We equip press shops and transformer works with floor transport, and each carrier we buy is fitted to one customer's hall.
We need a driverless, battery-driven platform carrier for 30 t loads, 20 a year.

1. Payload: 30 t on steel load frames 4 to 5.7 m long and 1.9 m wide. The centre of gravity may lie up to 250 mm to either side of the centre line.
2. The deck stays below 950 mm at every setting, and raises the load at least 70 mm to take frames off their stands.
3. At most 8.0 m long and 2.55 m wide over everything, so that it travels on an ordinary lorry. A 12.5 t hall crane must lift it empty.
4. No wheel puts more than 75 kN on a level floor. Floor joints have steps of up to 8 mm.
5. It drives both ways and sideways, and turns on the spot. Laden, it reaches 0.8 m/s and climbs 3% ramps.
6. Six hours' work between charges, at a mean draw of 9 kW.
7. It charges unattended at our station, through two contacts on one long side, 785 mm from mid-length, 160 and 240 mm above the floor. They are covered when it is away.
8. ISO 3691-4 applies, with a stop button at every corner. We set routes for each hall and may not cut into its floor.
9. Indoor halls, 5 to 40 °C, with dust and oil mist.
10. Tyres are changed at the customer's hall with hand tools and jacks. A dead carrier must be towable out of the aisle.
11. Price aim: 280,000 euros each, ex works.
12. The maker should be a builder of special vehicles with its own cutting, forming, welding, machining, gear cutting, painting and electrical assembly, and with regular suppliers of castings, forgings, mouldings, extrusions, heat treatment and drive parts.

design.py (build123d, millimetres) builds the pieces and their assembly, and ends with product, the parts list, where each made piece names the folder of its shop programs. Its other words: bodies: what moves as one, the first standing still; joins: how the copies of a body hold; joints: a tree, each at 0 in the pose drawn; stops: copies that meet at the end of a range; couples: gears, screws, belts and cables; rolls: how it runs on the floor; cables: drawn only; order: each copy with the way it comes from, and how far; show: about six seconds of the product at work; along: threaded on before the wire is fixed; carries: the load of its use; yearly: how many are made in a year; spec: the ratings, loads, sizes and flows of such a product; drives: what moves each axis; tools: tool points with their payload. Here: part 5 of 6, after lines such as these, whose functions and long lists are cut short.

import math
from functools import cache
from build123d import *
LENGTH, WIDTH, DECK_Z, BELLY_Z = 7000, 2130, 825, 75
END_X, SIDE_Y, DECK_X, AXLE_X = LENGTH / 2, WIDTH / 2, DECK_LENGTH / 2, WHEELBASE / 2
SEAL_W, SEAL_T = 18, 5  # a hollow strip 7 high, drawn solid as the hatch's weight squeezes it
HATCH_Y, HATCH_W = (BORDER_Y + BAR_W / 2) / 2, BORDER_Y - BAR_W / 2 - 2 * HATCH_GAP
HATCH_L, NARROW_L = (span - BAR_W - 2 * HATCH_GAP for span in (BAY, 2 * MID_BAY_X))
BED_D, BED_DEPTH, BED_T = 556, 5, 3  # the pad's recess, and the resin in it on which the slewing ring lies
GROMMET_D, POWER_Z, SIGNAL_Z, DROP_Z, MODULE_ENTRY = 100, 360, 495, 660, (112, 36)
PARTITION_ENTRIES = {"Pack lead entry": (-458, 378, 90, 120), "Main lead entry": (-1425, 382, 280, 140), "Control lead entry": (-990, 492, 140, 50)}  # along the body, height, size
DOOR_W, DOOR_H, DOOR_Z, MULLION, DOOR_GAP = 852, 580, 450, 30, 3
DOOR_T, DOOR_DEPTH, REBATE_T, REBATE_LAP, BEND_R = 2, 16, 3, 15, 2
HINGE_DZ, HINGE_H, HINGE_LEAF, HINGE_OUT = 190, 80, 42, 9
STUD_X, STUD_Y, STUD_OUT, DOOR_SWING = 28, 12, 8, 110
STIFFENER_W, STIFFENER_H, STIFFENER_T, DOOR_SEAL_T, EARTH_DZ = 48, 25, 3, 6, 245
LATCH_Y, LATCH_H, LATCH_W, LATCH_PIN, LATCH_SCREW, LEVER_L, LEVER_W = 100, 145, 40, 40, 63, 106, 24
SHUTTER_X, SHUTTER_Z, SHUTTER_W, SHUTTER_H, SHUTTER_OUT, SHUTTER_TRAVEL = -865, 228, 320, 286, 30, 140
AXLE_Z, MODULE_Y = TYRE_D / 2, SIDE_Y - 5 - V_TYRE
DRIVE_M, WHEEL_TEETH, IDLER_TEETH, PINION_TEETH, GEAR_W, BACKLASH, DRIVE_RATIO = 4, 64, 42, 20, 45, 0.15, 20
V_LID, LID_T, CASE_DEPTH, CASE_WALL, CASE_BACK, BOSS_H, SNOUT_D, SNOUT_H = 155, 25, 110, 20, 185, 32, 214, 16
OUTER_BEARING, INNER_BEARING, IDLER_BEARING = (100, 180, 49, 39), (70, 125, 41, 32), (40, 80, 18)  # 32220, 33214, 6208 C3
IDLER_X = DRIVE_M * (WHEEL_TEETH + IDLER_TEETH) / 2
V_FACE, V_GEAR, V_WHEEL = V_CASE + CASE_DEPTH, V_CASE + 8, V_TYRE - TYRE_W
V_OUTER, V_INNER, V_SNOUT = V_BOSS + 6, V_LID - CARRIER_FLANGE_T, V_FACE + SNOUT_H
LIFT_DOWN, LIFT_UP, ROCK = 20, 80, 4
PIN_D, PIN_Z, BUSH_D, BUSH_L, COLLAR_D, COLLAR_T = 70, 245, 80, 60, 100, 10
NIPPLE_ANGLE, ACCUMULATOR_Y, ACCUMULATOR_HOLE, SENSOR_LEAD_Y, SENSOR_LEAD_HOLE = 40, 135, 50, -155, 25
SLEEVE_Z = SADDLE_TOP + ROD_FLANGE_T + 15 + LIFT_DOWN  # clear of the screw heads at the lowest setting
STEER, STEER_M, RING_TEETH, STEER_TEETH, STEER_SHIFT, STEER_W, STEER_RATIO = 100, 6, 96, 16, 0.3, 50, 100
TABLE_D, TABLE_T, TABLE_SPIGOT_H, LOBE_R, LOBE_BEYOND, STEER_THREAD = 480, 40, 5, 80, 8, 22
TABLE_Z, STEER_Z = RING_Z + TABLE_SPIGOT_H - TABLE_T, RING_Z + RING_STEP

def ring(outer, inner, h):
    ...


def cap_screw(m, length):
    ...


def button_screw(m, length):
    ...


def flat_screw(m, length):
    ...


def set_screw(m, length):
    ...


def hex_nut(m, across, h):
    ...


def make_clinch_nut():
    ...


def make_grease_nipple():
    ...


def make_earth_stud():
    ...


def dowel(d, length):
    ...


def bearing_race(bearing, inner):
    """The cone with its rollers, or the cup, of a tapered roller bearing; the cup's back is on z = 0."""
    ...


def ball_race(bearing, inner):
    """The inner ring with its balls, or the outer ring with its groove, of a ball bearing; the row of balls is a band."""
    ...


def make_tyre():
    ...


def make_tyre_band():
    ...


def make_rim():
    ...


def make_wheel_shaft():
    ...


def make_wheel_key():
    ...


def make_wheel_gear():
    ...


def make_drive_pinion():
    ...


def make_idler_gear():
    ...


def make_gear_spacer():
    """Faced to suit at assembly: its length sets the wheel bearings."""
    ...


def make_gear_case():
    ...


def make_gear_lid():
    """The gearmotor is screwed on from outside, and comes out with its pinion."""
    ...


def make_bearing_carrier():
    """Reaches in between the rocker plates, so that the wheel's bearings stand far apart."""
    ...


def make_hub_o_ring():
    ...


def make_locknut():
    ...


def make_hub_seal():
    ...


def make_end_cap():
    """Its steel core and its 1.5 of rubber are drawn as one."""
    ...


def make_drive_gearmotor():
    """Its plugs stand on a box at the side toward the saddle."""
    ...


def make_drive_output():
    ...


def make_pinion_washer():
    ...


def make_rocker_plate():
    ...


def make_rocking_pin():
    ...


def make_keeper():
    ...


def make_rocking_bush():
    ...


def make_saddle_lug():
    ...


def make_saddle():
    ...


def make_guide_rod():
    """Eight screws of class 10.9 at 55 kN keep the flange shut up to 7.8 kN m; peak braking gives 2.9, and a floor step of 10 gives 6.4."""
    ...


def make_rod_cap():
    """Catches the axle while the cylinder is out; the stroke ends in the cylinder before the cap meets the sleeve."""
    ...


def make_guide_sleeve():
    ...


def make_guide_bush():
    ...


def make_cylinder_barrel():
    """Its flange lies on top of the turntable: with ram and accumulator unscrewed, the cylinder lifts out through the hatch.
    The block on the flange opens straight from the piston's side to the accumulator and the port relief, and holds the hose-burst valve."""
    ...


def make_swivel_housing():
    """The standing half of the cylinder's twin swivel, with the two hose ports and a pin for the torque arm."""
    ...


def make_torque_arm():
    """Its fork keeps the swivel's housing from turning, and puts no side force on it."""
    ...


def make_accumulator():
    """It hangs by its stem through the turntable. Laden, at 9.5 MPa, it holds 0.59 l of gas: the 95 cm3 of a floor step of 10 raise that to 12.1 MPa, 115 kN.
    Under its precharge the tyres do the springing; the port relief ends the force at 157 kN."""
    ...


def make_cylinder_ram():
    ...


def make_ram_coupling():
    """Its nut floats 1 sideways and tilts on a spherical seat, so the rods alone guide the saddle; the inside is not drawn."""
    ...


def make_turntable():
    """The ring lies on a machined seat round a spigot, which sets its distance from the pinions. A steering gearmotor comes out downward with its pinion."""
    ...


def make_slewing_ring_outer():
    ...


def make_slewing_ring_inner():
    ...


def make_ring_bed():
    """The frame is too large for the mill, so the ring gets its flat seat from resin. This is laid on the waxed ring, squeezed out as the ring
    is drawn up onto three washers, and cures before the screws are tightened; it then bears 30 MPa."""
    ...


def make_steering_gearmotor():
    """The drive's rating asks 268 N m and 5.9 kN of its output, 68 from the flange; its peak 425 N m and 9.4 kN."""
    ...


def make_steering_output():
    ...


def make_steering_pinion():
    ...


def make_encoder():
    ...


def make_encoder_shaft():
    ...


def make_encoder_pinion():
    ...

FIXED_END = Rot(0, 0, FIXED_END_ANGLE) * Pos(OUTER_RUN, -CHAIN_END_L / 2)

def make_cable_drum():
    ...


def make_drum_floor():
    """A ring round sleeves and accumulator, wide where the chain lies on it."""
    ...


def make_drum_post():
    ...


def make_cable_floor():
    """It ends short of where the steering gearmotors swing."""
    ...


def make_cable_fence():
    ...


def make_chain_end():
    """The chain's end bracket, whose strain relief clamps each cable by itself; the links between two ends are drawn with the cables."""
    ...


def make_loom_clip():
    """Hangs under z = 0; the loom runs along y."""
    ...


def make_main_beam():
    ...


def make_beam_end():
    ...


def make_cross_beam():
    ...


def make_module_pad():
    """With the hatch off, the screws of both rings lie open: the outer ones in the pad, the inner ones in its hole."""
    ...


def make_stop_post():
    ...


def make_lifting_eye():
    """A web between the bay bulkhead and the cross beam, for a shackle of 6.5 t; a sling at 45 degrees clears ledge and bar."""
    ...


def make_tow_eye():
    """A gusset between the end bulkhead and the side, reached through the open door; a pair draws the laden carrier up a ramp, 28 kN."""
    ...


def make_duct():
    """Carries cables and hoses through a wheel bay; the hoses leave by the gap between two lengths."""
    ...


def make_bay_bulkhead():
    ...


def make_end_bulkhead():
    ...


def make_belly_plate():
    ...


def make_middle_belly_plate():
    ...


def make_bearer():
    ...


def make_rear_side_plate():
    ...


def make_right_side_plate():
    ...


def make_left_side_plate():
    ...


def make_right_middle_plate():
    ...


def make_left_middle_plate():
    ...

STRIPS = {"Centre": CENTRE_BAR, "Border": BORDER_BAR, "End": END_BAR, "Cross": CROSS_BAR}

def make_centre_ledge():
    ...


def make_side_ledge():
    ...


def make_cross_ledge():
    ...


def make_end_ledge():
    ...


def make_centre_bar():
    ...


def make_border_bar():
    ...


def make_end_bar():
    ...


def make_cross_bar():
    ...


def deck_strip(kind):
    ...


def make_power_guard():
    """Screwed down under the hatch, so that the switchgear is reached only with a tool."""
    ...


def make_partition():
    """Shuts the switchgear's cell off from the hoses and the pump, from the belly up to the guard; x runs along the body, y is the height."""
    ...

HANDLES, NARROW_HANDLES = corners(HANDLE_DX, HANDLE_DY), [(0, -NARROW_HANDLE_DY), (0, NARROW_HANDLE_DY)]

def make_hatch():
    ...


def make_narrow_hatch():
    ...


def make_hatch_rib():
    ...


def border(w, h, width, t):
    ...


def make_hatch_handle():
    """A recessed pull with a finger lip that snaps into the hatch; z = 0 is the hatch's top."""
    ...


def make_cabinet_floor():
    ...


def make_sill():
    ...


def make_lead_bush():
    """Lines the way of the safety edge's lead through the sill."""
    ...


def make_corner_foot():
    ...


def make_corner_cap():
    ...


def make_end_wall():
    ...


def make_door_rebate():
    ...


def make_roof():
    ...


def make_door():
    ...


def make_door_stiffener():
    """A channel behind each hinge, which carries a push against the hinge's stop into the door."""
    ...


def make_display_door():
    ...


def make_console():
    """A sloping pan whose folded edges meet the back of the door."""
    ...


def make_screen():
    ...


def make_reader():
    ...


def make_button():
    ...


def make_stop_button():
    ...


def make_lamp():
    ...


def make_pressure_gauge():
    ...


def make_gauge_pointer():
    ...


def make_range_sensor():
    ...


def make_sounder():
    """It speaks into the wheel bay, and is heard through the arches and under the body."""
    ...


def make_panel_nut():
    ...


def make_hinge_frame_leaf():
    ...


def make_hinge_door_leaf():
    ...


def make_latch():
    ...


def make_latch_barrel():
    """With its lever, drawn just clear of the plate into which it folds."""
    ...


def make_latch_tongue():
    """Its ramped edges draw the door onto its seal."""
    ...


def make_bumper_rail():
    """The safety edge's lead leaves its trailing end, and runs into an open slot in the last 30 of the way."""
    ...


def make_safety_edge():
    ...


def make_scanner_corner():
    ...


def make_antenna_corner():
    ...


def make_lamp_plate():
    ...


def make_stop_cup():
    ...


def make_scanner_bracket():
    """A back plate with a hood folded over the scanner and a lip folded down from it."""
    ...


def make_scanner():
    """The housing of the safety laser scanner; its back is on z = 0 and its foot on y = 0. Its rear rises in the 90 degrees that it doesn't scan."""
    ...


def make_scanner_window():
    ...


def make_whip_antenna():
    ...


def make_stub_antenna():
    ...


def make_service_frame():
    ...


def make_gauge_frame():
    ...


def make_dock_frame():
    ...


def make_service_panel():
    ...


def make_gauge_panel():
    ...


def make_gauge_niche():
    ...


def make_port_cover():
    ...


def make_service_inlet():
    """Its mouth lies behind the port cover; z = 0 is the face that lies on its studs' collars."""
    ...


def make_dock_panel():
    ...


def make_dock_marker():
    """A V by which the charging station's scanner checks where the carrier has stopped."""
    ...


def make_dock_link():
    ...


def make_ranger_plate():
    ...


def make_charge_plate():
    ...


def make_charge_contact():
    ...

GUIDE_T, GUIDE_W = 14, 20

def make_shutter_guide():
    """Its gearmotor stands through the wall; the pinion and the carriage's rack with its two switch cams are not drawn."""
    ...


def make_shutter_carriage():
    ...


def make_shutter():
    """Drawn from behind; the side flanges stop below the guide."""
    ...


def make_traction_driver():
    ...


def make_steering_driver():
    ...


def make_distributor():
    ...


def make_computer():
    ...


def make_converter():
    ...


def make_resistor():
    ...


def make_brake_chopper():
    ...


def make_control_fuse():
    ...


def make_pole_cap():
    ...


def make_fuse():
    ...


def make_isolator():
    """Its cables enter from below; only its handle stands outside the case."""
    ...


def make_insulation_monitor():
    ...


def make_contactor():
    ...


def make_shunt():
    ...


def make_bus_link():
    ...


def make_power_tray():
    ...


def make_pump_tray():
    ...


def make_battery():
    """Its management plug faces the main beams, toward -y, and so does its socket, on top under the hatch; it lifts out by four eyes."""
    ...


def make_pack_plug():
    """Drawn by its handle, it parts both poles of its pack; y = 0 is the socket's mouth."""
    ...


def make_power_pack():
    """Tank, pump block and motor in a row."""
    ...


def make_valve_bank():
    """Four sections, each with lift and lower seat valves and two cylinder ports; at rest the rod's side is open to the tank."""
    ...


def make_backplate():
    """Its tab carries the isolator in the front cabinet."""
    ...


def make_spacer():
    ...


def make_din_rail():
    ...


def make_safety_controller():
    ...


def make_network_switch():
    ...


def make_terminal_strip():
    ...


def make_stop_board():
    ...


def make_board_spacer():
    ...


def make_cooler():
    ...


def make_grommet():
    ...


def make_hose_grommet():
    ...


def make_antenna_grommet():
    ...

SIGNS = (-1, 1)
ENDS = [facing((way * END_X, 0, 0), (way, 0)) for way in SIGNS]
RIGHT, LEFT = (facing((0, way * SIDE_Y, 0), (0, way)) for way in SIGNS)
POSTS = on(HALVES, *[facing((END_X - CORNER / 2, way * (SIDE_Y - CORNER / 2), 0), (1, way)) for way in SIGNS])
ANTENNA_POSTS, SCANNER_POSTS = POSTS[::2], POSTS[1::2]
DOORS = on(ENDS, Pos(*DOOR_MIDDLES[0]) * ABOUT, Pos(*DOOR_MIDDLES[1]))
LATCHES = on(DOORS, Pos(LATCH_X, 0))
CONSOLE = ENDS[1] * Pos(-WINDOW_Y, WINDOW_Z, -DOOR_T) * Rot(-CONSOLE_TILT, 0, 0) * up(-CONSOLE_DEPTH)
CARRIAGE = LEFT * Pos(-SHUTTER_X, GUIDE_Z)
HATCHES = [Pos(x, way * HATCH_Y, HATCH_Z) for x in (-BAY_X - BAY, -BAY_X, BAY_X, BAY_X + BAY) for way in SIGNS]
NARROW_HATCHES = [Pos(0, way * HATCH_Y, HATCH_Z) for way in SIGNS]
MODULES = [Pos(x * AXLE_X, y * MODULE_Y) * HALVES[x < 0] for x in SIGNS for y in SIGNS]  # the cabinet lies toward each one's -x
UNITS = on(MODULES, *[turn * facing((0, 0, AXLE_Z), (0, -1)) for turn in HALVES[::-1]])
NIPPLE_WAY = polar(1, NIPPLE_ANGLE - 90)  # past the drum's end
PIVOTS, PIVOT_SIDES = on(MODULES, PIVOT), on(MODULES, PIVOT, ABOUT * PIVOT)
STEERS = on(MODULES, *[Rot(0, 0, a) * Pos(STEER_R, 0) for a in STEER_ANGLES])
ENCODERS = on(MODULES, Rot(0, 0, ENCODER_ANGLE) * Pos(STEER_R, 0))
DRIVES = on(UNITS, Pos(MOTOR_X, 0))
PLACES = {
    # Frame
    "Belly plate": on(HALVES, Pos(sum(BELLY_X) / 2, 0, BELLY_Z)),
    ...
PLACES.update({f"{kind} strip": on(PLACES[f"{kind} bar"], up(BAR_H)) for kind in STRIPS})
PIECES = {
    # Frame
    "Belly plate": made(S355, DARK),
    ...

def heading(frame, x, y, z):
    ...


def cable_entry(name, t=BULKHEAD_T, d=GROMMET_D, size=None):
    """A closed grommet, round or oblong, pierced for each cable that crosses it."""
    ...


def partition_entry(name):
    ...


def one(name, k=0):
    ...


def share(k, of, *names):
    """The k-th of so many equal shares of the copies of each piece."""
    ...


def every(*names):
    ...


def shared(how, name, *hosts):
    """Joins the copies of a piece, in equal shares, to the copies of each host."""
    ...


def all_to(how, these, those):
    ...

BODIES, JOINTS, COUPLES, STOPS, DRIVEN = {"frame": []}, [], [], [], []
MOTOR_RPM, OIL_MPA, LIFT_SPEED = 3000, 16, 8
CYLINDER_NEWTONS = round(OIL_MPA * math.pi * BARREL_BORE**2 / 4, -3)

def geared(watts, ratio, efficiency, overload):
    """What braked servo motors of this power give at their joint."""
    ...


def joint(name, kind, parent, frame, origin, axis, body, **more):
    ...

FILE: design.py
for m, module in enumerate(MODULES):
    steer, lift, rock = (f"{word} {m + 1}" for word in ("steer", "lift", "rock"))
    joint(f"turntable {m + 1}", "hinge", "frame", module, (0, 0, STEER_Z), (0, 0, 1), label=steer, range=[-STEER, STEER],
          body=share(m, 4, "Turntable", "Table grommet", "Inner ring", "Ring screw", "Steering gearmotor", "Steering motor screw", "Steering encoder", "Encoder screw",
                     "Guide sleeve", "Sleeve nipple", "Guide bush", "Rod wiper", "Cylinder barrel", "Cylinder screw", "Accumulator",
                     "Drum post", "Drum floor", "Cable drum", "Drum screw", "Loom clip", "Clip screw") + share(2 * m + 1, 8, "Chain end", "Chain end screw"))
    joint(f"saddle {m + 1}", "slide", f"turntable {m + 1}", module, (0, 0, SLEEVE_Z), (0, 0, -1), label=lift, range=[-LIFT_DOWN, LIFT_UP],
          body=share(m, 4, "Saddle", "Saddle lug", "Guide rod", "Rod screw", "Rod cap", "Rod cap screw", "Rocking bush", "Cylinder ram", "Ram coupling", "Coupling screw"))
    # The floor tilts the axle. The carrier drives at lift 0 or more; parked lower, the arch leaves the tyre 2 degrees of the 4
    joint(f"axle {m + 1}", "hinge", f"saddle {m + 1}", module, (0, 0, PIN_Z), (1, 0, 0), label=rock, range=[-ROCK, ROCK], holds_by="load",
          body=share(m, 4, "Rocker plate", "Rocking pin", "Keeper", "Keeper screw", "Gear case", "Gear lid", "Lid dowel", "Lid screw", "Tie dowel", "Tie bolt", "Oil plug", "End cap",
                     "Bearing carrier", "Carrier screw", "Hub cap", "Hub O ring", "Hub seal", "Outer cup", "Inner cup", "Idler outer ring", "Drive gearmotor", "Drive motor screw"))
    STOPS += [*[{"joint": lift, "at": end, "between": share(m, 4, "Cylinder ram", "Cylinder barrel")} for end in (-LIFT_DOWN, LIFT_UP)],
              *[{"joint": rock, "at": way * ROCK, "between": [one("Rocker plate", 2 * m), one("Saddle", m)]} for way in SIGNS]]
    # The steering's rating is that of its two motors, of which one is named; the lift's brake is its seat valves
    DRIVEN += [{"joint": steer, "by": [one("Steering gearmotor", 2 * m), one("Steering output", 2 * m)], **geared(2 * 1000, STEER_RATIO * RING_TEETH / STEER_TEETH, 0.84, 1.6)},
               {"joint": lift, "by": share(m, 4, "Cylinder barrel", "Cylinder ram"), "rated": CYLINDER_NEWTONS, "peak": CYLINDER_NEWTONS, "speed": LIFT_SPEED, "brake": True}]
    joint(f"encoder {m + 1}", "hinge", f"turntable {m + 1}", ENCODERS[m], (0, 0, TABLE_Z), (0, 0, 1), share(m, 4, "Encoder shaft", "Encoder pinion", "Encoder set screw"))
    COUPLES.append({"follows": f"encoder {m + 1}", "drive": steer, "ratio": RING_TEETH / STEER_TEETH, "between": share(m, 4, "Encoder pinion", "Ring gear")})
    for u in (2 * m, 2 * m + 1):
        wheel, idler, pinion, steering = (f"{word} {u + 1}" for word in ("wheel", "idler", "drive pinion", "steering pinion"))
        forward = (0, 0, round(heading(UNITS[u], 0, 0, 1).Y))
        joint(steering, "hinge", f"turntable {m + 1}", STEERS[u], (0, 0, TABLE_Z), (0, 0, 1), share(u, 8, "Steering output", "Steering pinion", "Steering washer", "Steering pinion screw"))
        joint(wheel, "hinge", f"axle {m + 1}", UNITS[u], (0, 0, V_OUTER), forward,
              share(u, 8, "Wheel shaft", "Wheel key", "Wheel gear", "Gear spacer", "Locknut", "Outer cone", "Inner cone", "Rim", "Tyre band", "Tyre", "Wheel bolt"))
        joint(idler, "hinge", f"axle {m + 1}", UNITS[u], (IDLER_X, 0, V_GEAR), forward, share(u, 8, "Idler gear", "Idler inner ring"))
        joint(pinion, "hinge", f"axle {m + 1}", DRIVES[u], (0, 0, V_LID), forward, share(u, 8, "Drive output", "Drive pinion", "Pinion washer", "Pinion screw"))
        COUPLES += [{"follows": steering, "drive": steer, "ratio": RING_TEETH / STEER_TEETH, "between": [one("Steering pinion", u), one("Ring gear", m)]},
                    {"follows": idler, "drive": wheel, "ratio": -WHEEL_TEETH / IDLER_TEETH, "between": share(u, 8, "Idler gear", "Wheel gear")},
                    {"follows": pinion, "drive": idler, "ratio": -IDLER_TEETH / PINION_TEETH, "between": share(u, 8, "Drive pinion", "Idler gear")}]
        DRIVEN.append({"joint": wheel, "by": share(u, 8, "Drive gearmotor", "Drive output"), **geared(3000, DRIVE_RATIO * WHEEL_TEETH / PINION_TEETH, 0.92, 2.5)})

DOOR_COPIES = ["Door-1", "Door-2", "Display door-1", "Door-3"]
CONSOLE_PARTS = every("Console", "Screen", "Reader", "Console screw", "Button", "Button nut")
for k, leaf in enumerate(DOOR_COPIES):
    name = f"door {k + 1}"
    joint(name, "hinge", "frame", DOORS[k], (DOOR_W / 2, HINGE_DZ, HINGE_OUT), (0, 1, 0), range=[0, DOOR_SWING], holds_by="hand", after={f"latch {k + 1}": 90},
          body=[leaf] + share(k, 4, "Door stiffener", "Door earth stud", "Door earth nut", "Door nut", "Door leaf", "Latch", "Latch screw") + (CONSOLE_PARTS if k == 2 else []))
    joint(f"latch {k + 1}", "hinge", name, LATCHES[k], (0, LATCH_PIN, 0), (0, 0, 1), share(k, 4, "Latch barrel", "Latch tongue", "Tongue screw"), range=[0, 90], holds_by=share(k, 4, "Latch", "Latch barrel"))
    STOPS += [{"joint": name, "at": 0, "between": [leaf, one("Door seal", k)]}, {"joint": name, "at": DOOR_SWING, "between": [one("Door leaf", 2 * k), one("Frame leaf", 2 * k)]}]
joint("shutter", "slide", "frame", CARRIAGE, (0, 0, GUIDE_T), (1, 0, 0), every("Shutter", "Shutter carriage", "Shutter screw"), range=[0, SHUTTER_TRAVEL])
DRIVEN.append({"joint": "shutter", "by": every("Shutter guide", "Shutter carriage"), "rated": 40, "peak": 70, "speed": 50})
STOPS += [{"joint": "shutter", "at": end, "between": ["Shutter carriage-1", stop]} for end, stop in zip((0, SHUTTER_TRAVEL), every("Shutter stop"))]

HATCH_COPIES, SEAL_COPIES = every("Hatch", "Narrow hatch"), every("Hatch seal", "Narrow seal")
HANDLE_HATCHES = [hatch for hatch in every("Hatch") for _ in HANDLES] + [hatch for hatch in every("Narrow hatch") for _ in NARROW_HANDLES]
RIB_HATCHES = [hatch for hatch in every("Hatch") for _ in range(4)] + [hatch for hatch in every("Narrow hatch") for _ in range(2)]
HATCH_RIBS = [[rib for rib, host in zip(every("Hatch rib"), RIB_HATCHES) if host == hatch] for hatch in HATCH_COPIES]
HATCH_HANDLES = [[handle for handle, host in zip(every("Hatch handle"), HANDLE_HATCHES) if host == hatch] for hatch in HATCH_COPIES]
for k, place in enumerate(HATCHES + NARROW_HATCHES):  # a hatch lies on its seal and lifts right out
    joint(f"hatch {k + 1}", "slide", "frame", place, (0, 0, 0), (0, 0, 1), [HATCH_COPIES[k], SEAL_COPIES[k], *HATCH_RIBS[k], *HATCH_HANDLES[k]], range=[0, 100], loose=True)

# Joins; frame welds are MAG fillet and butt welds, those on thin sheet are TIG
# Every screw and ram is set with thread locker. Gear lids and reducer flanges take anaerobic sealant; roofs, side panels,
#   corner fittings and the small grommets are bedded in non-setting sealant. None of these films is drawn
SIDES = [["Right side plate-1", "Right middle plate-1", "Rear side plate-1"], ["Left side plate-1", "Left middle plate-1", "Rear side plate-2"]]
WEB_COPIES = ["End bulkhead-1", "Bay bulkhead-1", "Middle bulkhead-1", "Middle bulkhead-2", "Bay bulkhead-2", "End bulkhead-2"]
BELLY = ["Belly plate-1", "Middle belly plate-1", "Belly plate-2"]
LEDGE_COPIES = ["End ledge-2", "End ledge-1", *every("Cross ledge"), "End ledge-3", "End ledge-4"]
POST_COPIES = ["Antenna corner-1", "Scanner corner-1", "Antenna corner-2", "Scanner corner-2"]
POST_WALLS = [SIDES[1][0], SIDES[0][0], SIDES[0][2], SIDES[1][2]]
JOINS = all_to("weld", BELLY[::2], BELLY[1:2]) + all_to("weld", ["Main beam-1"], BELLY) + all_to("weld", every("Main beam"), WEB_COPIES[1:5])
JOINS += [[web, BELLY[2 * (k // 2)], "weld"] for k, web in enumerate(WEB_COPIES[1:5])] + shared("weld", "Bearer", "Belly plate")
JOINS += all_to("weld", every("Cross beam", "Module pad", "Centre ledge"), ["Main beam-2"]) + shared("weld", "Cross beam", "Module pad") + shared("weld", "Stop post", "Module pad")
JOINS += shared("weld", "Lifting eye", "Bay bulkhead") + [[eye, one("Cross beam", k), "weld"] for eye, k in zip(every("Lifting eye"), (1, 2, 4, 7))]
JOINS += shared("weld", "Tow eye", "End bulkhead") + [[eye, wall, "weld"] for eye, wall in zip(every("Tow eye"), POST_WALLS)] + all_to("weld", every("Partition"), BELLY[:1] + WEB_COPIES[1:3])
JOINS += [[fence, one("Cross beam", k), "weld"] for fence, k in zip(every("Cable fence"), (0, 3, 5, 6))] + shared("weld", "Cable floor", "Cable fence") + shared("weld", "Cable drum", "Drum floor")
JOINS += shared("weld", "Beam end", "End bulkhead") + [[end, one("Main beam", k % 2), "weld"] for k, end in enumerate(every("Beam end"))]
JOINS += [[one(name, k), one(name, k + 1), "weld"] for name in ("Centre ledge", "Side ledge", "Centre bar", "Border bar") for k in range(0, len(PLACES[name]), 2)]
for s, plates in enumerate(SIDES):
    JOINS += all_to("weld", plates[::2], plates[1:2]) + [[a, b, "weld"] for a, b in zip(plates, BELLY)] + [[web, plates[k // 2], "weld"] for k, web in enumerate(WEB_COPIES)]
    JOINS.append([one("Service frame", s), plates[0], "weld"])
    for e in range(2):
        ledge, border_bar = share(2 * s + e, 4, "Side ledge", "Border bar")
        JOINS += all_to("weld", [ledge, border_bar], plates[e:e + 2]) + all_to("weld", [ledge, one("End bar", e)], [border_bar])
        JOINS += all_to("weld", share(2 * e + s, 4, "Cross beam", "Module pad") + [one("Cabinet floor", e)], [plates[2 * e]]) + [[one("End bar", e), LEDGE_COPIES[10 * e + s], "weld"]]
    for k, web in enumerate(WEB_COPIES):
        JOINS += all_to("weld", [LEDGE_COPIES[2 * k + s]], [web, one("Centre ledge", k // 3), one("Side ledge", 2 * s + k // 3)])
JOINS += [[one("Cross bar", k), one("Cross ledge", k), "weld"] for k in range(8)] + shared("weld", "Cross bar", "Centre bar") + shared("weld", "Centre bar", "Centre ledge", "End bar")
JOINS += [["Gauge frame-1", SIDES[0][1], "weld"], ["Dock frame-1", SIDES[1][1], "weld"]]
JOINS += shared("weld", "Cabinet floor", "End bulkhead", "Sill") + shared("weld", "End wall", "Sill", "Door rebate") + shared("weld", "Corner foot", "Cabinet floor") + shared("weld", "Corner cap", "End wall")
for k, (post, wall) in enumerate(zip(POST_COPIES, POST_WALLS)):
    JOINS += all_to("weld", [post, wall], share(k, 4, "Corner foot", "Corner cap"))
JOINS += shared("weld", "Guide sleeve", "Turntable") + shared("weld", "Saddle lug", "Saddle") + shared("weld", "Stop cup", "Lamp plate")
JOINS += [[rib, hatch, "weld"] for rib, hatch in zip(every("Hatch rib"), RIB_HATCHES)]
JOINS += shared("weld", "Duct", "Main beam") + [[ledge, web, "weld"] for ledge, web in zip(every("Guard ledge"), WEB_COPIES[1:3])]
JOINS += shared("weld", "Console", "Display door") + shared("weld", "Gauge niche", "Gauge panel") + shared("weld", "Inlet stud", "Gauge niche") + shared("weld", "Dock marker", "Dock panel")
JOINS += [[part, leaf, "weld"] for k, leaf in enumerate(DOOR_COPIES) for part in share(k, 4, "Door stiffener", "Door earth stud")] + shared("weld", "Wall earth stud", "End wall")
JOINS += [[cap, screw, "press"] for cap, screw in zip(every("Pole cap"), every("Link screw", "Pole screw"))]
# The charging contacts and the gauge's pointer are fitted by their makers
for name, *hosts in (("Port nut", "Gauge niche"), ("Guide bush", "Guide sleeve"), ("Rod wiper", "Guide sleeve"), ("Rocking bush", "Saddle lug"), ("Tyre band", "Rim"),
                     ("Outer cup", "Gear case"), ("Hub seal", "Gear case"), ("End cap", "Gear case"), ("Lid dowel", "Gear case"),
                     ("Inner cup", "Bearing carrier"), ("Hub cap", "Bearing carrier"), ("Tie dowel", "Gear lid"),
                     ("Outer cone", "Wheel shaft"), ("Inner cone", "Wheel shaft"), ("Wheel gear", "Wheel shaft"), ("Idler inner ring", "Idler gear"),
                     ("Charge contact", "Charge plate"), ("Gauge pointer", "Pressure gauge")):
    JOINS += shared("press", name, *hosts)
ENTRIES = {"Grommet": (2, 2, 3, 3), "Front power entry": (0, 1), "Power entry": (4, 5), "Module entry": (0, 0, 5, 5),
           "Front cabinet entry": (0,), "Front bay entry": (1,), "Rear bay entry": (4,), "Rear cabinet entry": (5,)}  # the bulkhead of each copy
JOINS += [[copy, WEB_COPIES[web], "snap"] for name, webs in ENTRIES.items() for copy, web in zip(every(name), webs)] + all_to("snap", every(*PARTITION_ENTRIES), every("Partition"))
JOINS += shared("snap", "Table grommet", "Turntable") + shared("snap", "Hose grommet", "Module pad") + shared("snap", "Antenna grommet", "Antenna corner") + [[a, b, "snap"] for a, b in zip(every("Hatch handle"), HANDLE_HATCHES)]
JOINS += shared("glue", "Lead bush", "Sill") + shared("glue", "Ring bed", "Module pad")
JOINS += [join for kind in STRIPS for join in shared("glue", f"{kind} strip", f"{kind} bar")]
JOINS += shared("glue", "Hatch seal", "Hatch") + shared("glue", "Narrow seal", "Narrow hatch") + shared("glue", "Door seal", "Door rebate")
JOINS += shared("press", "Safety edge", "Bumper rail")  # its rubber foot is slid into the rail with soap and grips when dry
JOINS += [join for name in ("Safety controller", "Network switch", "Terminal strip") for join in shared("clamp", name, "Mounting rail")]
JOINS += all_to("magnet", every("Stub antenna"), ["Corner foot-1"]) + all_to("magnet", every("Whip antenna"), ["Corner foot-3"])


# Order of assembly; the frame is painted once it is welded, and is then fitted out on stands
WORLD = Location()


def put(names, travel, frame=WORLD, way=(0, 0, 1)):
    return {"put": names, "from": [round(v, 4) for v in heading(frame, *way)], "travel": travel}


def put_by(names, frame, *moves):
    return {"put": names, "path": [[round(v, 2) for v in heading(frame, *move)] for move in moves]}


def stack(k, of, frame, *steps):
    """Steps along a frame's z for one share of the copies; each is names and travel, negative from behind."""
    return [put(share(k, of, *names), abs(travel), frame, (0, 0, math.copysign(1, travel))) for *names, travel in steps]


def group(name, first, steps):
    return {"group": name, "steps": [{"put": first}, *steps]}


def frame_order():
    order = [{"put": BELLY[1:2]}, put(BELLY[::2], 20), put(["Main beam-1"], 220), put(WEB_COPIES[1:5], 720), put(["Main beam-2"], 220)]
    order += [put(every("Partition"), 720), put(every("Bearer", "Guard ledge"), 40), put(every("Duct"), 130, way=(0, 1, 0))]
    order += [step for e in range(2) for step in stack(e, 2, ENDS[e], ("Beam end", 20), ("End bulkhead", 20))]
    order += stack(0, 1, WORLD, ("Cabinet floor", -20), ("Cross beam", 200), ("Lifting eye", 180), ("Module pad", 80), ("Stop post", "Cable fence", -130), ("Cable floor", -20))
    for plates, side in zip(SIDES, (RIGHT, LEFT)):
        order += [put(plates[1:2], 40, side), put(plates[::2], 40, side)]
    order += [put(every("Tow eye"), 160), put(["Service frame-1", "Gauge frame-1"], 30, RIGHT), put(["Service frame-2", "Dock frame-1"], 30, LEFT)]
    order += [put(every("Centre ledge", "Side ledge")[e::2], 60) for e in range(2)] + [put(every("Cross ledge", "End ledge"), 60)] + [put(every("Centre bar", "Border bar")[e::2], 50) for e in range(2)]
    order += stack(0, 1, WORLD, ("End bar", "Cross bar", 50), ("Sill", 60), ("Corner foot", 60), ("End wall", 700))
    order += [put(share(e, 2, "Door rebate", "Wall earth stud"), 20, ENDS[e], (0, 0, -1)) for e in range(2)]
    return order + [put([post], 30, frame) for post, frame in zip(POST_COPIES, POSTS)] + [put(every("Corner cap"), 50)]


def unit_order(u):
    unit, bearings = UNITS[u], [share(2 * u + k, 16, "Idler outer ring", "Idler inner ring") for k in range(2)]
    screws = [put_by(share(2 * u + k, 16, "Drive motor screw"), unit, (0, 0, -45), (0, aside, 0)) for k, aside in enumerate((120, -120))]
    idler = group(f"idler {u + 1}", [one("Idler gear", u)], [put(rings, 25, unit, (0, 0, way)) for rings, way in zip(bearings, SIGNS)])
    lid = group(f"lid {u + 1}", [one("Gear lid", u)], [*stack(u, 8, unit, ("Tie dowel", -20), ("Hub O ring", -10), ("Bearing carrier", -30), ("Carrier screw", -105),
                                                              ("Drive gearmotor", "Drive output", -90)), *screws,
                                                       *stack(u, 8, unit, ("Drive pinion", 60), ("Pinion washer", 15), ("Pinion screw", 40))])
    case = group(f"gear unit {u + 1}", [one("Gear case", u)], [
        *stack(u, 8, unit, ("Outer cup", "Outer cone", 70), ("Hub seal", 20), ("Wheel shaft", 235)), put_by([one("Wheel key", u)], unit, (15, 0, 0), (0, 0, -160)),
        *stack(u, 8, unit, ("Wheel gear", -160), ("Gear spacer", "Lid dowel", -110)), put([f"@idler {u + 1}"], 110, unit, (0, 0, -1)), put([f"@lid {u + 1}"], 110, unit, (0, 0, -1)),
        *stack(u, 8, unit, ("Lid screw", -55), ("Inner cup", "Inner cone", -80), ("Locknut", -40), ("Hub cap", -20), ("End cap", "Oil plug", 20))])
    return [idler, lid, case, group(f"wheel {u + 1}", [one("Rim", u)], stack(u, 8, unit, ("Tyre band", "Tyre", -170)))]


def module_order(m):
    module, sides, units = MODULES[m], (2 * m, 2 * m + 1), [step for u in (2 * m, 2 * m + 1) for step in unit_order(u)]
    bushes = share(m, 4, "Guide bush")
    saddle = group(f"saddle {m + 1}", [one("Saddle", m)], stack(m, 4, module, ("Saddle lug", -20)) + [put([one("Rocking bush", u)], 60, PIVOT_SIDES[u]) for u in sides]
                   + stack(m, 4, module, ("Ram coupling", "Guide rod", 20), ("Coupling screw", "Rod screw", 380)))
    fixed_end, moving_end = (share(k, 8, "Chain end") for k in sides)
    drum = group(f"drum {m + 1}", [one("Drum floor", m)], [put([one("Cable drum", m)], 20), put(moving_end, 130), put(share(sides[1], 8, "Chain end screw"), 20, module, (0, 0, -1)),
                                                          *stack(m, 4, module, ("Loom clip", -10), ("Clip screw", -45))])
    steps = [*stack(m, 4, module, ("Guide sleeve", -50)), put(bushes[::2], 80, module, (0, 0, -1)), put(bushes[1::2], 70),
             put(share(m, 4, "Sleeve nipple"), 15, module, (*NIPPLE_WAY, 0)),
             *stack(m, 4, module, ("Rod wiper", -15), ("Table grommet", -55), ("Steering gearmotor", "Steering output", -105), ("Steering encoder", "Encoder shaft", -95),
                    ("Steering motor screw", -60), ("Encoder screw", 60),
                    ("Inner ring", "Ring gear", 70), ("Ring screw", 110), ("Steering pinion", "Encoder pinion", 70), ("Steering washer", 15), ("Steering pinion screw", 40)),
             put([one("Encoder set screw", m)], 25, ENCODERS[m], (1, 0, 0)), *stack(m, 4, module, ("Drum post", -20)), put([f"@drum {m + 1}"], 170, module, (0, 0, -1)),
             *stack(m, 4, module, ("Drum screw", -25)), put([f"@saddle {m + 1}"], 420, module, (0, 0, -1)),
             *stack(m, 4, module, ("Rod cap", 20), ("Rod cap screw", 40), ("Cylinder barrel", "Cylinder ram", "Swivel housing", 350), ("Cylinder screw", 140), ("Accumulator", -240)),
             *[put([one("Rocker plate", u)], 25, PIVOT_SIDES[u]) for u in sides], put([one("Rocking pin", m)], 390, PIVOTS[m]),
             put([one("Keeper", m)], 20, module, (0, 0, -1)), put(share(m, 4, "Keeper screw"), 35, PIVOTS[m])]
    for u in sides:
        steps += [put([f"@gear unit {u + 1}"], 650, UNITS[u]), *stack(u, 8, UNITS[u], ("Tie bolt", 190)), put([f"@wheel {u + 1}"], 50, UNITS[u]), *stack(u, 8, UNITS[u], ("Wheel bolt", 170))]
    return [*units, saddle, drum, group(f"module {m + 1}", [one("Turntable", m)], steps + stack(m, 4, module, ("Levelling washer", 20))),
            put(fixed_end, 90, module * FIXED_END, (1, 0, 0)), put(share(sides[0], 8, "Chain end screw"), 20, module, (0, 0, -1)),
            put([f"@module {m + 1}"], 790, module, (0, 0, -1)), {"put": [one("Ring bed", m)], "in_place": "poured"},
            *stack(m, 4, module, ("Pad screw", "Arm spacer", 80), ("Torque arm", 60), ("Arm screw", 60), ("Hose grommet", -55))]


def bay_order():
    grommets = [put([copy], 20, place, (0, 0, -1)) for name in [*ENTRIES, *PARTITION_ENTRIES] for copy, place in zip(every(name), PLACES[name])]
    pump = group("pump", every("Pump tray"), stack(0, 1, WORLD, ("Power pack", "Valve bank", 20), ("Pump screw", 20)))
    power = group("power", every("Power tray"), [put(every("Main fuse", "Charge fuse", "Contactor", "Shunt", "Control fuse", "Precharge fuse",
                                                           "Precharge resistor", "Insulation monitor", "Converter", "Brake chopper") + ["Distributor-3"], 20),
                                                 *stack(0, 1, WORLD, ("Gear screw", 20), ("Bus link", 20), ("Link screw", "Pole screw", 30), ("Pole cap", 20))])
    return grommets + [pump, power, put(["@pump"], 750), put(["@power"], 750), *stack(0, 1, WORLD, ("Battery", "Pack plug", 750), ("Tray screw", 30), ("Power guard", 70), ("Guard screw", 70))]


def cabinet_order(e):
    end = ENDS[e]
    steps = [put(share(e, 2, "Traction driver", "Steering driver", "Computer", "Mounting rail") + [one("Distributor", e)], 20, end),
             *stack(e, 2, end, ("Device screw", "Mounting screw", "Board spacer", 20), ("Stop board", 10), ("Board screw", 15))]
    steps += [] if e else stack(0, 1, end, ("Isolator", 20), ("Isolator screw", 20))
    steps += [put([one(name, e)], 470, end, (1, 0, 0)) for name in ("Safety controller", "Network switch", "Terminal strip")]
    order = [put([one("Lead bush", e)], 90, end, (0, 0, -1)), put([one("Antenna grommet", e)], 15, ANTENNA_POSTS[e], (0, 0, -1)),
             group(f"backplate {e + 1}", [one("Backplate", e)], steps), put([one("Cooler", e)], 520, way=(0, 0, -1)), put_by(share(e, 2, "Cooler screw"), end, (0, 0, 100), (-320, 0, 0), (0, 700, 0)),
             *stack(e, 2, end, ("Sounder", -45)), put_by(share(e, 2, "Sounder nut"), end, (0, 0, 100), (320, 0, 0), (0, 700, 0)),
             put_by(share(e, 2, "Backplate spacer"), end, (0, 0, 160), (0, 700, 0)), put_by([f"@backplate {e + 1}"], end, (0, 0, 45), (0, 700, 0)),
             put_by(share(e, 2, "Backplate screw"), end, (0, 0, 160), (0, 700, 0)),
             *stack(e, 2, end, ("Door seal", 30), ("Bumper rail", 20), ("Rail screw", 35)),
             put([one("Safety edge", e)], 1900, end, (1, 0, 0))]
    for k in (2 * e, 2 * e + 1):
        console = stack(0, 1, CONSOLE, ("Screen", "Reader", "Button", 45), ("Console screw", "Button nut", -45))
        steps = [put(share(k, 4, "Door stiffener", "Door earth stud") + (every("Console") if k == 2 else []), 20, end, (0, 0, -1))]
        order += [group(f"door {k + 1}", [DOOR_COPIES[k]], steps + (console if k == 2 else []) + stack(k, 4, end, ("Latch", "Latch barrel", 35), ("Latch screw", -15),
                                                                                                    ("Frame leaf", "Door leaf", 35), ("Door nut", "Door earth nut", -30))),
                  put([f"@door {k + 1}"], 160, end), *stack(k, 4, end, ("Hinge nut", "Wall earth nut", -15), ("Latch tongue", -10), ("Tongue screw", -15))]
        order += [group(f"corner {k + 1}", [one("Lamp plate", k)], stack(k, 4, POSTS[k], ("Stop cup", -15), ("Stop button", "Lamp", 80), ("Corner nut", -45))),
                  put([f"@corner {k + 1}"], 85, POSTS[k]), *stack(k, 4, POSTS[k], ("Lamp plate screw", 15))]
    post = SCANNER_POSTS[e]
    return order + [group(f"scanner {e + 1}", [one("Scanner bracket", e)], [put_by(share(e, 2, "Scanner", "Scanner window"), post, (0, 0, 14), (0, -130, 0)), *stack(e, 2, post, ("Scanner screw", -20))]),
                    put([f"@scanner {e + 1}"], 25, post), *stack(e, 2, post, ("Bracket screw", 20))]


def closing_order():
    order = [group("gauge", every("Gauge panel"), stack(0, 1, RIGHT, ("Gauge niche", -15), ("Port nut", "Inlet stud", -10), ("Service inlet", -20), ("Inlet nut", -50),
                                                        ("Pressure gauge", "Gauge pointer", 80), ("Port cover", 45), ("Port screw", 45)) + [put(["Fitting nut-1"], 45, RIGHT, (0, 0, -1))]),
             group("dock", every("Dock panel"), stack(0, 1, LEFT, ("Dock marker", 15), ("Dock link", 25), ("Dock link screw", -25))),
             group("ranger", every("Ranger plate"), [put(every("Range sensor"), 45, LEFT), put(["Fitting nut-2"], 45, LEFT, (0, 0, -1))]),
             put(["@gauge"], 110, RIGHT), put(["@dock"], 40, LEFT), put(["@ranger"], 45, LEFT)]
    for s, side in enumerate((RIGHT, LEFT)):
        order += [put([one("Service panel", s)], 20, side), put(every("Panel screw")[4 * s:][:4] + every("Panel screw")[8 + 4 * s:][:4], 30, side)]
    order += stack(0, 1, LEFT, ("Ranger screw", 20), ("Charge plate", "Charge contact", 50), ("Charge screw", 30), ("Shutter guide", 85), ("Guide screw", 35))
    order += [put(every("Shutter carriage"), 470, LEFT, (1, 0, 0))] + stack(0, 1, LEFT, ("Shutter stop", 45), ("Shutter", 25), ("Shutter screw", 20))
    order += [put(every(name), 100, post) for name, post in zip(("Stub antenna", "Whip antenna"), ANTENNA_POSTS)] + stack(0, 1, WORLD, ("Roof", 40), ("Roof screw", 25))
    order += [put(every("Centre strip", "Border strip")[e::2], 30) for e in range(2)] + [put(every("End strip", "Cross strip"), 30)]
    for k, (hatch, seal, ribs, handles) in enumerate(zip(HATCH_COPIES, SEAL_COPIES, HATCH_RIBS, HATCH_HANDLES)):
        order += [group(f"hatch {k + 1}", [hatch], [put(names, 15, way=(0, 0, -1)) for names in (ribs, [seal])] + [put(handles, 30)]), put([f"@hatch {k + 1}"], 80)]
    return order


ORDER = frame_order() + [step for m in range(4) for step in module_order(m)] + bay_order() + cabinet_order(0) + cabinet_order(1) + closing_order()


def each(word, *values):
    """A move of all four modules."""
    return {f"{word} {m + 1}": values[m % len(values)] for m in range(4)}


SPIN_ANGLE = round(math.degrees(math.atan2(AXLE_X, MODULE_Y)))
PAYLOAD_KG = 30000


def copies(name, piece):
    return [place * piece for place in PLACES[name]]


if __name__ == "__main__":
    assembly = Compound(children=[
        *copies("Belly plate", make_belly_plate()),  # Belly plate
        *copies("Middle belly plate", make_middle_belly_plate()),  # Middle belly plate
        *copies("Main beam", make_main_beam()),  # Main beam
        *copies("Beam end", make_beam_end()),  # Beam end
        *copies("Middle bulkhead", make_bay_bulkhead()),  # Middle bulkhead
        *copies("Bay bulkhead", make_bay_bulkhead()),  # Bay bulkhead
        *copies("End bulkhead", make_end_bulkhead()),  # End bulkhead
        *copies("Cross beam", make_cross_beam()),  # Cross beam
        *copies("Module pad", make_module_pad()),  # Module pad
        *copies("Stop post", make_stop_post()),  # Stop post
        *copies("Lifting eye", make_lifting_eye()),  # Lifting eye
        *copies("Tow eye", make_tow_eye()),  # Tow eye
        *copies("Partition", make_partition()),  # Partition
        *copies("Duct", make_duct()),  # Duct
        *copies("Bearer", make_bearer()),  # Bearer
        *copies("Right side plate", make_right_side_plate()),  # Right side plate
        *copies("Left side plate", make_left_side_plate()),  # Left side plate
        *copies("Right middle plate", make_right_middle_plate()),  # Right middle plate
        *copies("Left middle plate", make_left_middle_plate()),  # Left middle plate
        *copies("Rear side plate", make_rear_side_plate()),  # Rear side plate
        *copies("Service frame", make_service_frame()),  # Service frame
        *copies("Gauge frame", make_gauge_frame()),  # Gauge frame
        *copies("Dock frame", make_dock_frame()),  # Dock frame
        *copies("Centre ledge", make_centre_ledge()),  # Centre ledge
        *copies("Side ledge", make_side_ledge()),  # Side ledge
        *copies("Cross ledge", make_cross_ledge()),  # Cross ledge
        *copies("End ledge", make_end_ledge()),  # End ledge
        *copies("Guard ledge", make_end_ledge()),  # Guard ledge
        *copies("Centre bar", make_centre_bar()),  # Centre bar
        *copies("Border bar", make_border_bar()),  # Border bar
        *copies("End bar", make_end_bar()),  # End bar
        *copies("Cross bar", make_cross_bar()),  # Cross bar
        *copies("Cabinet floor", make_cabinet_floor()),  # Cabinet floor
        *copies("Sill", make_sill()),  # Sill
        *copies("Corner foot", make_corner_foot()),  # Corner foot
        *copies("End wall", make_end_wall()),  # End wall
        *copies("Door rebate", make_door_rebate()),  # Door rebate
        *copies("Scanner corner", make_scanner_corner()),  # Scanner corner
        *copies("Antenna corner", make_antenna_corner()),  # Antenna corner
        *copies("Corner cap", make_corner_cap()),  # Corner cap
        *copies("Ring gear", make_slewing_ring_outer()),  # Ring gear
        *copies("Inner ring", make_slewing_ring_inner()),  # Inner ring
        *copies("Levelling washer", ring(30, 17, BED_T)),  # Levelling washer
        *copies("Ring bed", make_ring_bed()),  # Ring bed
        *copies("Pad screw", cap_screw(16, 60)),  # Pad screw
        *copies("Ring screw", cap_screw(16, 90)),  # Ring screw
        *copies("Turntable", make_turntable()),  # Turntable
        *copies("Table grommet", cable_entry("Table grommet", TABLE_T, SENSOR_LEAD_HOLE)),  # Table grommet
        *copies("Steering gearmotor", make_steering_gearmotor()),  # Steering gearmotor
        *copies("Steering output", make_steering_output()),  # Steering output
        *copies("Steering motor screw", cap_screw(10, 40)),  # Steering motor screw
        *copies("Steering pinion", make_steering_pinion()),  # Steering pinion
        *copies("Steering washer", make_pinion_washer()),  # Steering washer
        *copies("Steering pinion screw", flat_screw(12, 30)),  # Steering pinion screw
        *copies("Steering encoder", make_encoder()),  # Steering encoder
        *copies("Encoder shaft", make_encoder_shaft()),  # Encoder shaft
        *copies("Encoder screw", cap_screw(6, 50)),  # Encoder screw
        *copies("Encoder pinion", make_encoder_pinion()),  # Encoder pinion
        *copies("Encoder set screw", set_screw(6, 16)),  # Encoder set screw
        *copies("Drum post", make_drum_post()),  # Drum post
        *copies("Drum floor", make_drum_floor()),  # Drum floor
        *copies("Cable drum", make_cable_drum()),  # Cable drum
        *copies("Drum screw", button_screw(6, 16)),  # Drum screw
        *copies("Cable floor", make_cable_floor()),  # Cable floor
        *copies("Cable fence", make_cable_fence()),  # Cable fence
        *copies("Chain end", make_chain_end()),  # Chain end
        *copies("Chain end screw", button_screw(6, 12)),  # Chain end screw
        *copies("Loom clip", make_loom_clip()),  # Loom clip
        *copies("Clip screw", button_screw(6, 8)),  # Clip screw
        *copies("Hose grommet", make_hose_grommet()),  # Hose grommet
        *copies("Guide sleeve", make_guide_sleeve()),  # Guide sleeve
        *copies("Guide bush", make_guide_bush()),  # Guide bush
        *copies("Sleeve nipple", make_grease_nipple()),  # Sleeve nipple
        *copies("Rod wiper", ring(BUSH_D, PIN_D - 0.8, 7)),  # Rod wiper
        *copies("Cylinder barrel", make_cylinder_barrel()),  # Cylinder barrel
        *copies("Cylinder ram", make_cylinder_ram()),  # Cylinder ram
        *copies("Cylinder screw", cap_screw(16, 60)),  # Cylinder screw
        *copies("Swivel housing", make_swivel_housing()),  # Swivel housing
        *copies("Arm spacer", make_spacer()),  # Arm spacer
        *copies("Torque arm", make_torque_arm()),  # Torque arm
        *copies("Arm screw", cap_screw(8, 40)),  # Arm screw
        *copies("Accumulator", make_accumulator()),  # Accumulator
        *copies("Ram coupling", make_ram_coupling()),  # Ram coupling
        *copies("Coupling screw", cap_screw(10, 30)),  # Coupling screw
        *copies("Saddle", make_saddle()),  # Saddle
        *copies("Saddle lug", make_saddle_lug()),  # Saddle lug
        *copies("Guide rod", make_guide_rod()),  # Guide rod
        *copies("Rod screw", cap_screw(12, 40)),  # Rod screw
        *copies("Rod cap", make_rod_cap()),  # Rod cap
        *copies("Rod cap screw", flat_screw(12, 30)),  # Rod cap screw
        *copies("Rocking bush", make_rocking_bush()),  # Rocking bush
        *copies("Rocker plate", make_rocker_plate()),  # Rocker plate
        *copies("Rocking pin", make_rocking_pin()),  # Rocking pin
        *copies("Keeper", make_keeper()),  # Keeper
        *copies("Keeper screw", cap_screw(10, 25)),  # Keeper screw
        *copies("Gear case", make_gear_case()),  # Gear case
        *copies("Gear lid", make_gear_lid()),  # Gear lid
        *copies("Lid dowel", dowel(12, 40)),  # Lid dowel
        *copies("Lid screw", cap_screw(10, 45)),  # Lid screw
        *copies("Tie dowel", dowel(16, 40)),  # Tie dowel
        *copies("Tie bolt", cap_screw(20, 150)),  # Tie bolt
        *copies("Oil plug", set_screw(16, 12)),  # Oil plug
        *copies("End cap", make_end_cap()),  # End cap
        *copies("Bearing carrier", make_bearing_carrier()),  # Bearing carrier
        *copies("Carrier screw", cap_screw(10, 30)),  # Carrier screw
        *copies("Hub cap", make_end_cap()),  # Hub cap
        *copies("Hub O ring", make_hub_o_ring()),  # Hub O ring
        *copies("Hub seal", make_hub_seal()),  # Hub seal

        *copies("Outer cup", bearing_race(OUTER_BEARING, False)),  # Outer cup
        *copies("Outer cone", bearing_race(OUTER_BEARING, True)),  # Outer cone
        *copies("Inner cup", bearing_race(INNER_BEARING, False)),  # Inner cup
        *copies("Inner cone", bearing_race(INNER_BEARING, True)),  # Inner cone
        *copies("Wheel shaft", make_wheel_shaft()),  # Wheel shaft
        *copies("Wheel key", make_wheel_key()),  # Wheel key
        *copies("Wheel gear", make_wheel_gear()),  # Wheel gear
        *copies("Gear spacer", make_gear_spacer()),  # Gear spacer
        *copies("Locknut", make_locknut()),  # Locknut
        *copies("Idler gear", make_idler_gear()),  # Idler gear
        *copies("Idler inner ring", ball_race(IDLER_BEARING, True)),  # Idler inner ring
        *copies("Idler outer ring", ball_race(IDLER_BEARING, False)),  # Idler outer ring
        *copies("Drive gearmotor", make_drive_gearmotor()),  # Drive gearmotor
        *copies("Drive output", make_drive_output()),  # Drive output
        *copies("Drive motor screw", cap_screw(10, 35)),  # Drive motor screw
        *copies("Drive pinion", make_drive_pinion()),  # Drive pinion
        *copies("Pinion washer", make_pinion_washer()),  # Pinion washer
        *copies("Pinion screw", flat_screw(12, 30)),  # Pinion screw
        *copies("Rim", make_rim()),  # Rim
        *copies("Tyre band", make_tyre_band()),  # Tyre band
        *copies("Tyre", make_tyre()),  # Tyre
        *copies("Wheel bolt", cap_screw(16, 90)),  # Wheel bolt
        *copies("Grommet", make_grommet()),  # Grommet
        *copies("Power entry", cable_entry("Power entry")),  # Power entry
        *copies("Front power entry", cable_entry("Front power entry")),  # Front power entry
        *copies("Front cabinet entry", cable_entry("Front cabinet entry")),  # Front cabinet entry
        *copies("Front bay entry", cable_entry("Front bay entry")),  # Front bay entry
        *copies("Rear bay entry", cable_entry("Rear bay entry")),  # Rear bay entry
        *copies("Rear cabinet entry", cable_entry("Rear cabinet entry")),  # Rear cabinet entry
        *copies("Module entry", cable_entry("Module entry", size=MODULE_ENTRY)),  # Module entry
        *copies("Pack lead entry", partition_entry("Pack lead entry")),  # Pack lead entry
        *copies("Main lead entry", partition_entry("Main lead entry")),  # Main lead entry
        *copies("Control lead entry", partition_entry("Control lead entry")),  # Control lead entry
        *copies("Battery", make_battery()),  # Battery
        *copies("Pack plug", make_pack_plug()),  # Pack plug
        *copies("Pump tray", make_pump_tray()),  # Pump tray
        *copies("Power tray", make_power_tray()),  # Power tray
        *copies("Tray screw", cap_screw(12, 25)),  # Tray screw
        *copies("Power pack", make_power_pack()),  # Power pack
        *copies("Valve bank", make_valve_bank()),  # Valve bank
        *copies("Pump screw", cap_screw(8, 12)),  # Pump screw
        *copies("Main fuse", make_fuse()),  # Main fuse
        *copies("Charge fuse", make_fuse()),  # Charge fuse
        *copies("Isolator", make_isolator()),  # Isolator
        *copies("Isolator screw", cap_screw(5, 8)),  # Isolator screw
        *copies("Contactor", make_contactor()),  # Contactor
        *copies("Shunt", make_shunt()),  # Shunt
        *copies("Bus link", make_bus_link()),  # Bus link
        *copies("Link screw", cap_screw(8, 25)),  # Link screw
        *copies("Pole screw", cap_screw(8, 16)),  # Pole screw
        *copies("Pole cap", make_pole_cap()),  # Pole cap
        *copies("Control fuse", make_control_fuse()),  # Control fuse
        *copies("Precharge fuse", make_control_fuse()),  # Precharge fuse
        *copies("Precharge resistor", make_resistor()),  # Precharge resistor
        *copies("Insulation monitor", make_insulation_monitor()),  # Insulation monitor
        *copies("Converter", make_converter()),  # Converter
        *copies("Brake chopper", make_brake_chopper()),  # Brake chopper
        *copies("Distributor", make_distributor()),  # Distributor
        *copies("Gear screw", cap_screw(5, 10)),  # Gear screw
        *copies("Power guard", make_power_guard()),  # Power guard
        *copies("Guard screw", button_screw(6, 12)),  # Guard screw
        *copies("Backplate", make_backplate()),  # Backplate
        *copies("Backplate spacer", make_spacer()),  # Backplate spacer
        *copies("Backplate screw", cap_screw(8, 35)),  # Backplate screw
        *copies("Traction driver", make_traction_driver()),  # Traction driver
        *copies("Steering driver", make_steering_driver()),  # Steering driver
        *copies("Computer", make_computer()),  # Computer
        *copies("Mounting rail", make_din_rail()),  # Mounting rail
        *copies("Device screw", cap_screw(5, 8)),  # Device screw
        *copies("Mounting screw", cap_screw(5, 6)),  # Mounting screw
        *copies("Safety controller", make_safety_controller()),  # Safety controller
        *copies("Network switch", make_network_switch()),  # Network switch
        *copies("Terminal strip", make_terminal_strip()),  # Terminal strip
        *copies("Board spacer", make_board_spacer()),  # Board spacer
        *copies("Stop board", make_stop_board()),  # Stop board
        *copies("Board screw", cap_screw(3, 6)),  # Board screw
        *copies("Cooler", make_cooler()),  # Cooler
        *copies("Cooler screw", cap_screw(6, 20)),  # Cooler screw
        *copies("Sounder", make_sounder()),  # Sounder
        *copies("Sounder nut", make_panel_nut()),  # Sounder nut
        *copies("Roof", make_roof()),  # Roof
        *copies("Roof screw", flat_screw(6, 16)),  # Roof screw
        *copies("Door", make_door()),  # Door
        *copies("Display door", make_display_door()),  # Display door
        *copies("Door stiffener", make_door_stiffener()),  # Door stiffener
        *copies("Door seal", border(DOOR_W - 1, DOOR_H - 1, REBATE_LAP - 1, DOOR_SEAL_T)),  # Door seal
        *copies("Frame leaf", make_hinge_frame_leaf()),  # Frame leaf
        *copies("Door leaf", make_hinge_door_leaf()),  # Door leaf
        *copies("Hinge nut", hex_nut(6, 10, 5.2)),  # Hinge nut
        *copies("Door nut", hex_nut(6, 10, 5.2)),  # Door nut
        *copies("Door earth stud", make_earth_stud()),  # Door earth stud
        *copies("Door earth nut", hex_nut(6, 10, 5.2)),  # Door earth nut
        *copies("Wall earth stud", make_earth_stud()),  # Wall earth stud
        *copies("Wall earth nut", hex_nut(6, 10, 5.2)),  # Wall earth nut
        *copies("Latch", make_latch()),  # Latch
        *copies("Latch barrel", make_latch_barrel()),  # Latch barrel
        *copies("Latch tongue", make_latch_tongue()),  # Latch tongue
        *copies("Tongue screw", button_screw(5, 10)),  # Tongue screw
        *copies("Latch screw", cap_screw(4, 8)),  # Latch screw
        *copies("Console", make_console()),  # Console
        *copies("Screen", make_screen()),  # Screen
        *copies("Reader", make_reader()),  # Reader
        *copies("Console screw", cap_screw(4, 8)),  # Console screw
        *copies("Button", make_button()),  # Button
        *copies("Button nut", make_panel_nut()),  # Button nut
        *copies("Lamp plate", make_lamp_plate()),  # Lamp plate
        *copies("Stop cup", make_stop_cup()),  # Stop cup
        *copies("Stop button", make_stop_button()),  # Stop button
        *copies("Lamp", make_lamp()),  # Lamp
        *copies("Corner nut", make_panel_nut()),  # Corner nut
        *copies("Lamp plate screw", button_screw(4, 6)),  # Lamp plate screw
        *copies("Scanner bracket", make_scanner_bracket()),  # Scanner bracket
        *copies("Scanner", make_scanner()),  # Scanner
        *copies("Scanner window", make_scanner_window()),  # Scanner window
        *copies("Scanner screw", cap_screw(5, 10)),  # Scanner screw
        *copies("Bracket screw", button_screw(5, 10)),  # Bracket screw
        *copies("Whip antenna", make_whip_antenna()),  # Whip antenna
        *copies("Stub antenna", make_stub_antenna()),  # Stub antenna
        *copies("Antenna grommet", make_antenna_grommet()),  # Antenna grommet
        *copies("Lead bush", make_lead_bush()),  # Lead bush
        *copies("Bumper rail", make_bumper_rail()),  # Bumper rail
        *copies("Rail screw", flat_screw(6, 12)),  # Rail screw
        *copies("Safety edge", make_safety_edge()),  # Safety edge
        *copies("Service panel", make_service_panel()),  # Service panel
        *copies("Gauge panel", make_gauge_panel()),  # Gauge panel
        *copies("Dock panel", make_dock_panel()),  # Dock panel
        *copies("Panel screw", cap_screw(8, 12)),  # Panel screw
        *copies("Gauge niche", make_gauge_niche()),  # Gauge niche
        *copies("Pressure gauge", make_pressure_gauge()),  # Pressure gauge
        *copies("Gauge pointer", make_gauge_pointer()),  # Gauge pointer
        *copies("Port cover", make_port_cover()),  # Port cover
        *copies("Port nut", make_clinch_nut()),  # Port nut
        *copies("Port screw", cap_screw(4, 8)),  # Port screw
        *copies("Inlet stud", make_earth_stud()),  # Inlet stud
        *copies("Service inlet", make_service_inlet()),  # Service inlet
        *copies("Inlet nut", hex_nut(6, 10, 5.2)),  # Inlet nut
        *copies("Dock marker", make_dock_marker()),  # Dock marker
        *copies("Dock link", make_dock_link()),  # Dock link
        *copies("Dock link screw", cap_screw(4, 8)),  # Dock link screw
        *copies("Ranger plate", make_ranger_plate()),  # Ranger plate
        *copies("Range sensor", make_range_sensor()),  # Range sensor
        *copies("Fitting nut", make_panel_nut()),  # Fitting nut
        *copies("Ranger screw", button_screw(6, 12)),  # Ranger screw
        *copies("Charge plate", make_charge_plate()),  # Charge plate
        *copies("Charge contact", make_charge_contact()),  # Charge contact
        *copies("Charge screw", flat_screw(6, 20)),  # Charge screw
        *copies("Shutter guide", make_shutter_guide()),  # Shutter guide
        *copies("Guide screw", flat_screw(6, 25)),  # Guide screw
        *copies("Shutter carriage", make_shutter_carriage()),  # Shutter carriage
        *copies("Shutter stop", cap_screw(8, 30)),  # Shutter stop
        *copies("Shutter", make_shutter()),  # Shutter
        *copies("Shutter screw", button_screw(5, 10)),  # Shutter screw
        *copies("Hatch", make_hatch()),  # Hatch
        *copies("Narrow hatch", make_narrow_hatch()),  # Narrow hatch
        *copies("Hatch rib", make_hatch_rib()),  # Hatch rib
        *copies("Hatch seal", border(HATCH_L, HATCH_W, SEAL_W, SEAL_T)),  # Hatch seal
        *copies("Narrow seal", border(NARROW_L, HATCH_W, SEAL_W, SEAL_T)),  # Narrow seal
        *copies("Hatch handle", make_hatch_handle()),  # Hatch handle
        *copies("Centre strip", deck_strip("Centre")),  # Centre strip
        *copies("Border strip", deck_strip("Border")),  # Border strip
        *copies("End strip", deck_strip("End")),  # End strip
        *copies("Cross strip", deck_strip("Cross")),  # Cross strip
    ])

product = {
    "name": "Heavy load platform AGV, 30 t",
    "yearly": 20,
    "pieces": {name: {**kind, "folder": kind["folder"] or name.lower().replace(" ", "_")} if "folder" in kind else kind for name, kind in PIECES.items()},
    "bodies": BODIES,
    "joins": JOINS,
    "joints": JOINTS,
    "stops": STOPS,
    "couples": COUPLES,
    "drives": DRIVEN,
    "tools": [{"on": "Centre strip-1", "at": [0, 0, DECK_Z], "payload_kg": PAYLOAD_KG}],
    "rolls": {"along": [1, 0, 0], "wheels": [[f"wheel {u + 1}", one("Tyre", u)] for u in range(len(UNITS))]},
    "carries": [{"on": every("Centre strip", "Border strip", "Cross strip", "End strip"), "newtons": round(9.81 * PAYLOAD_KG)}],
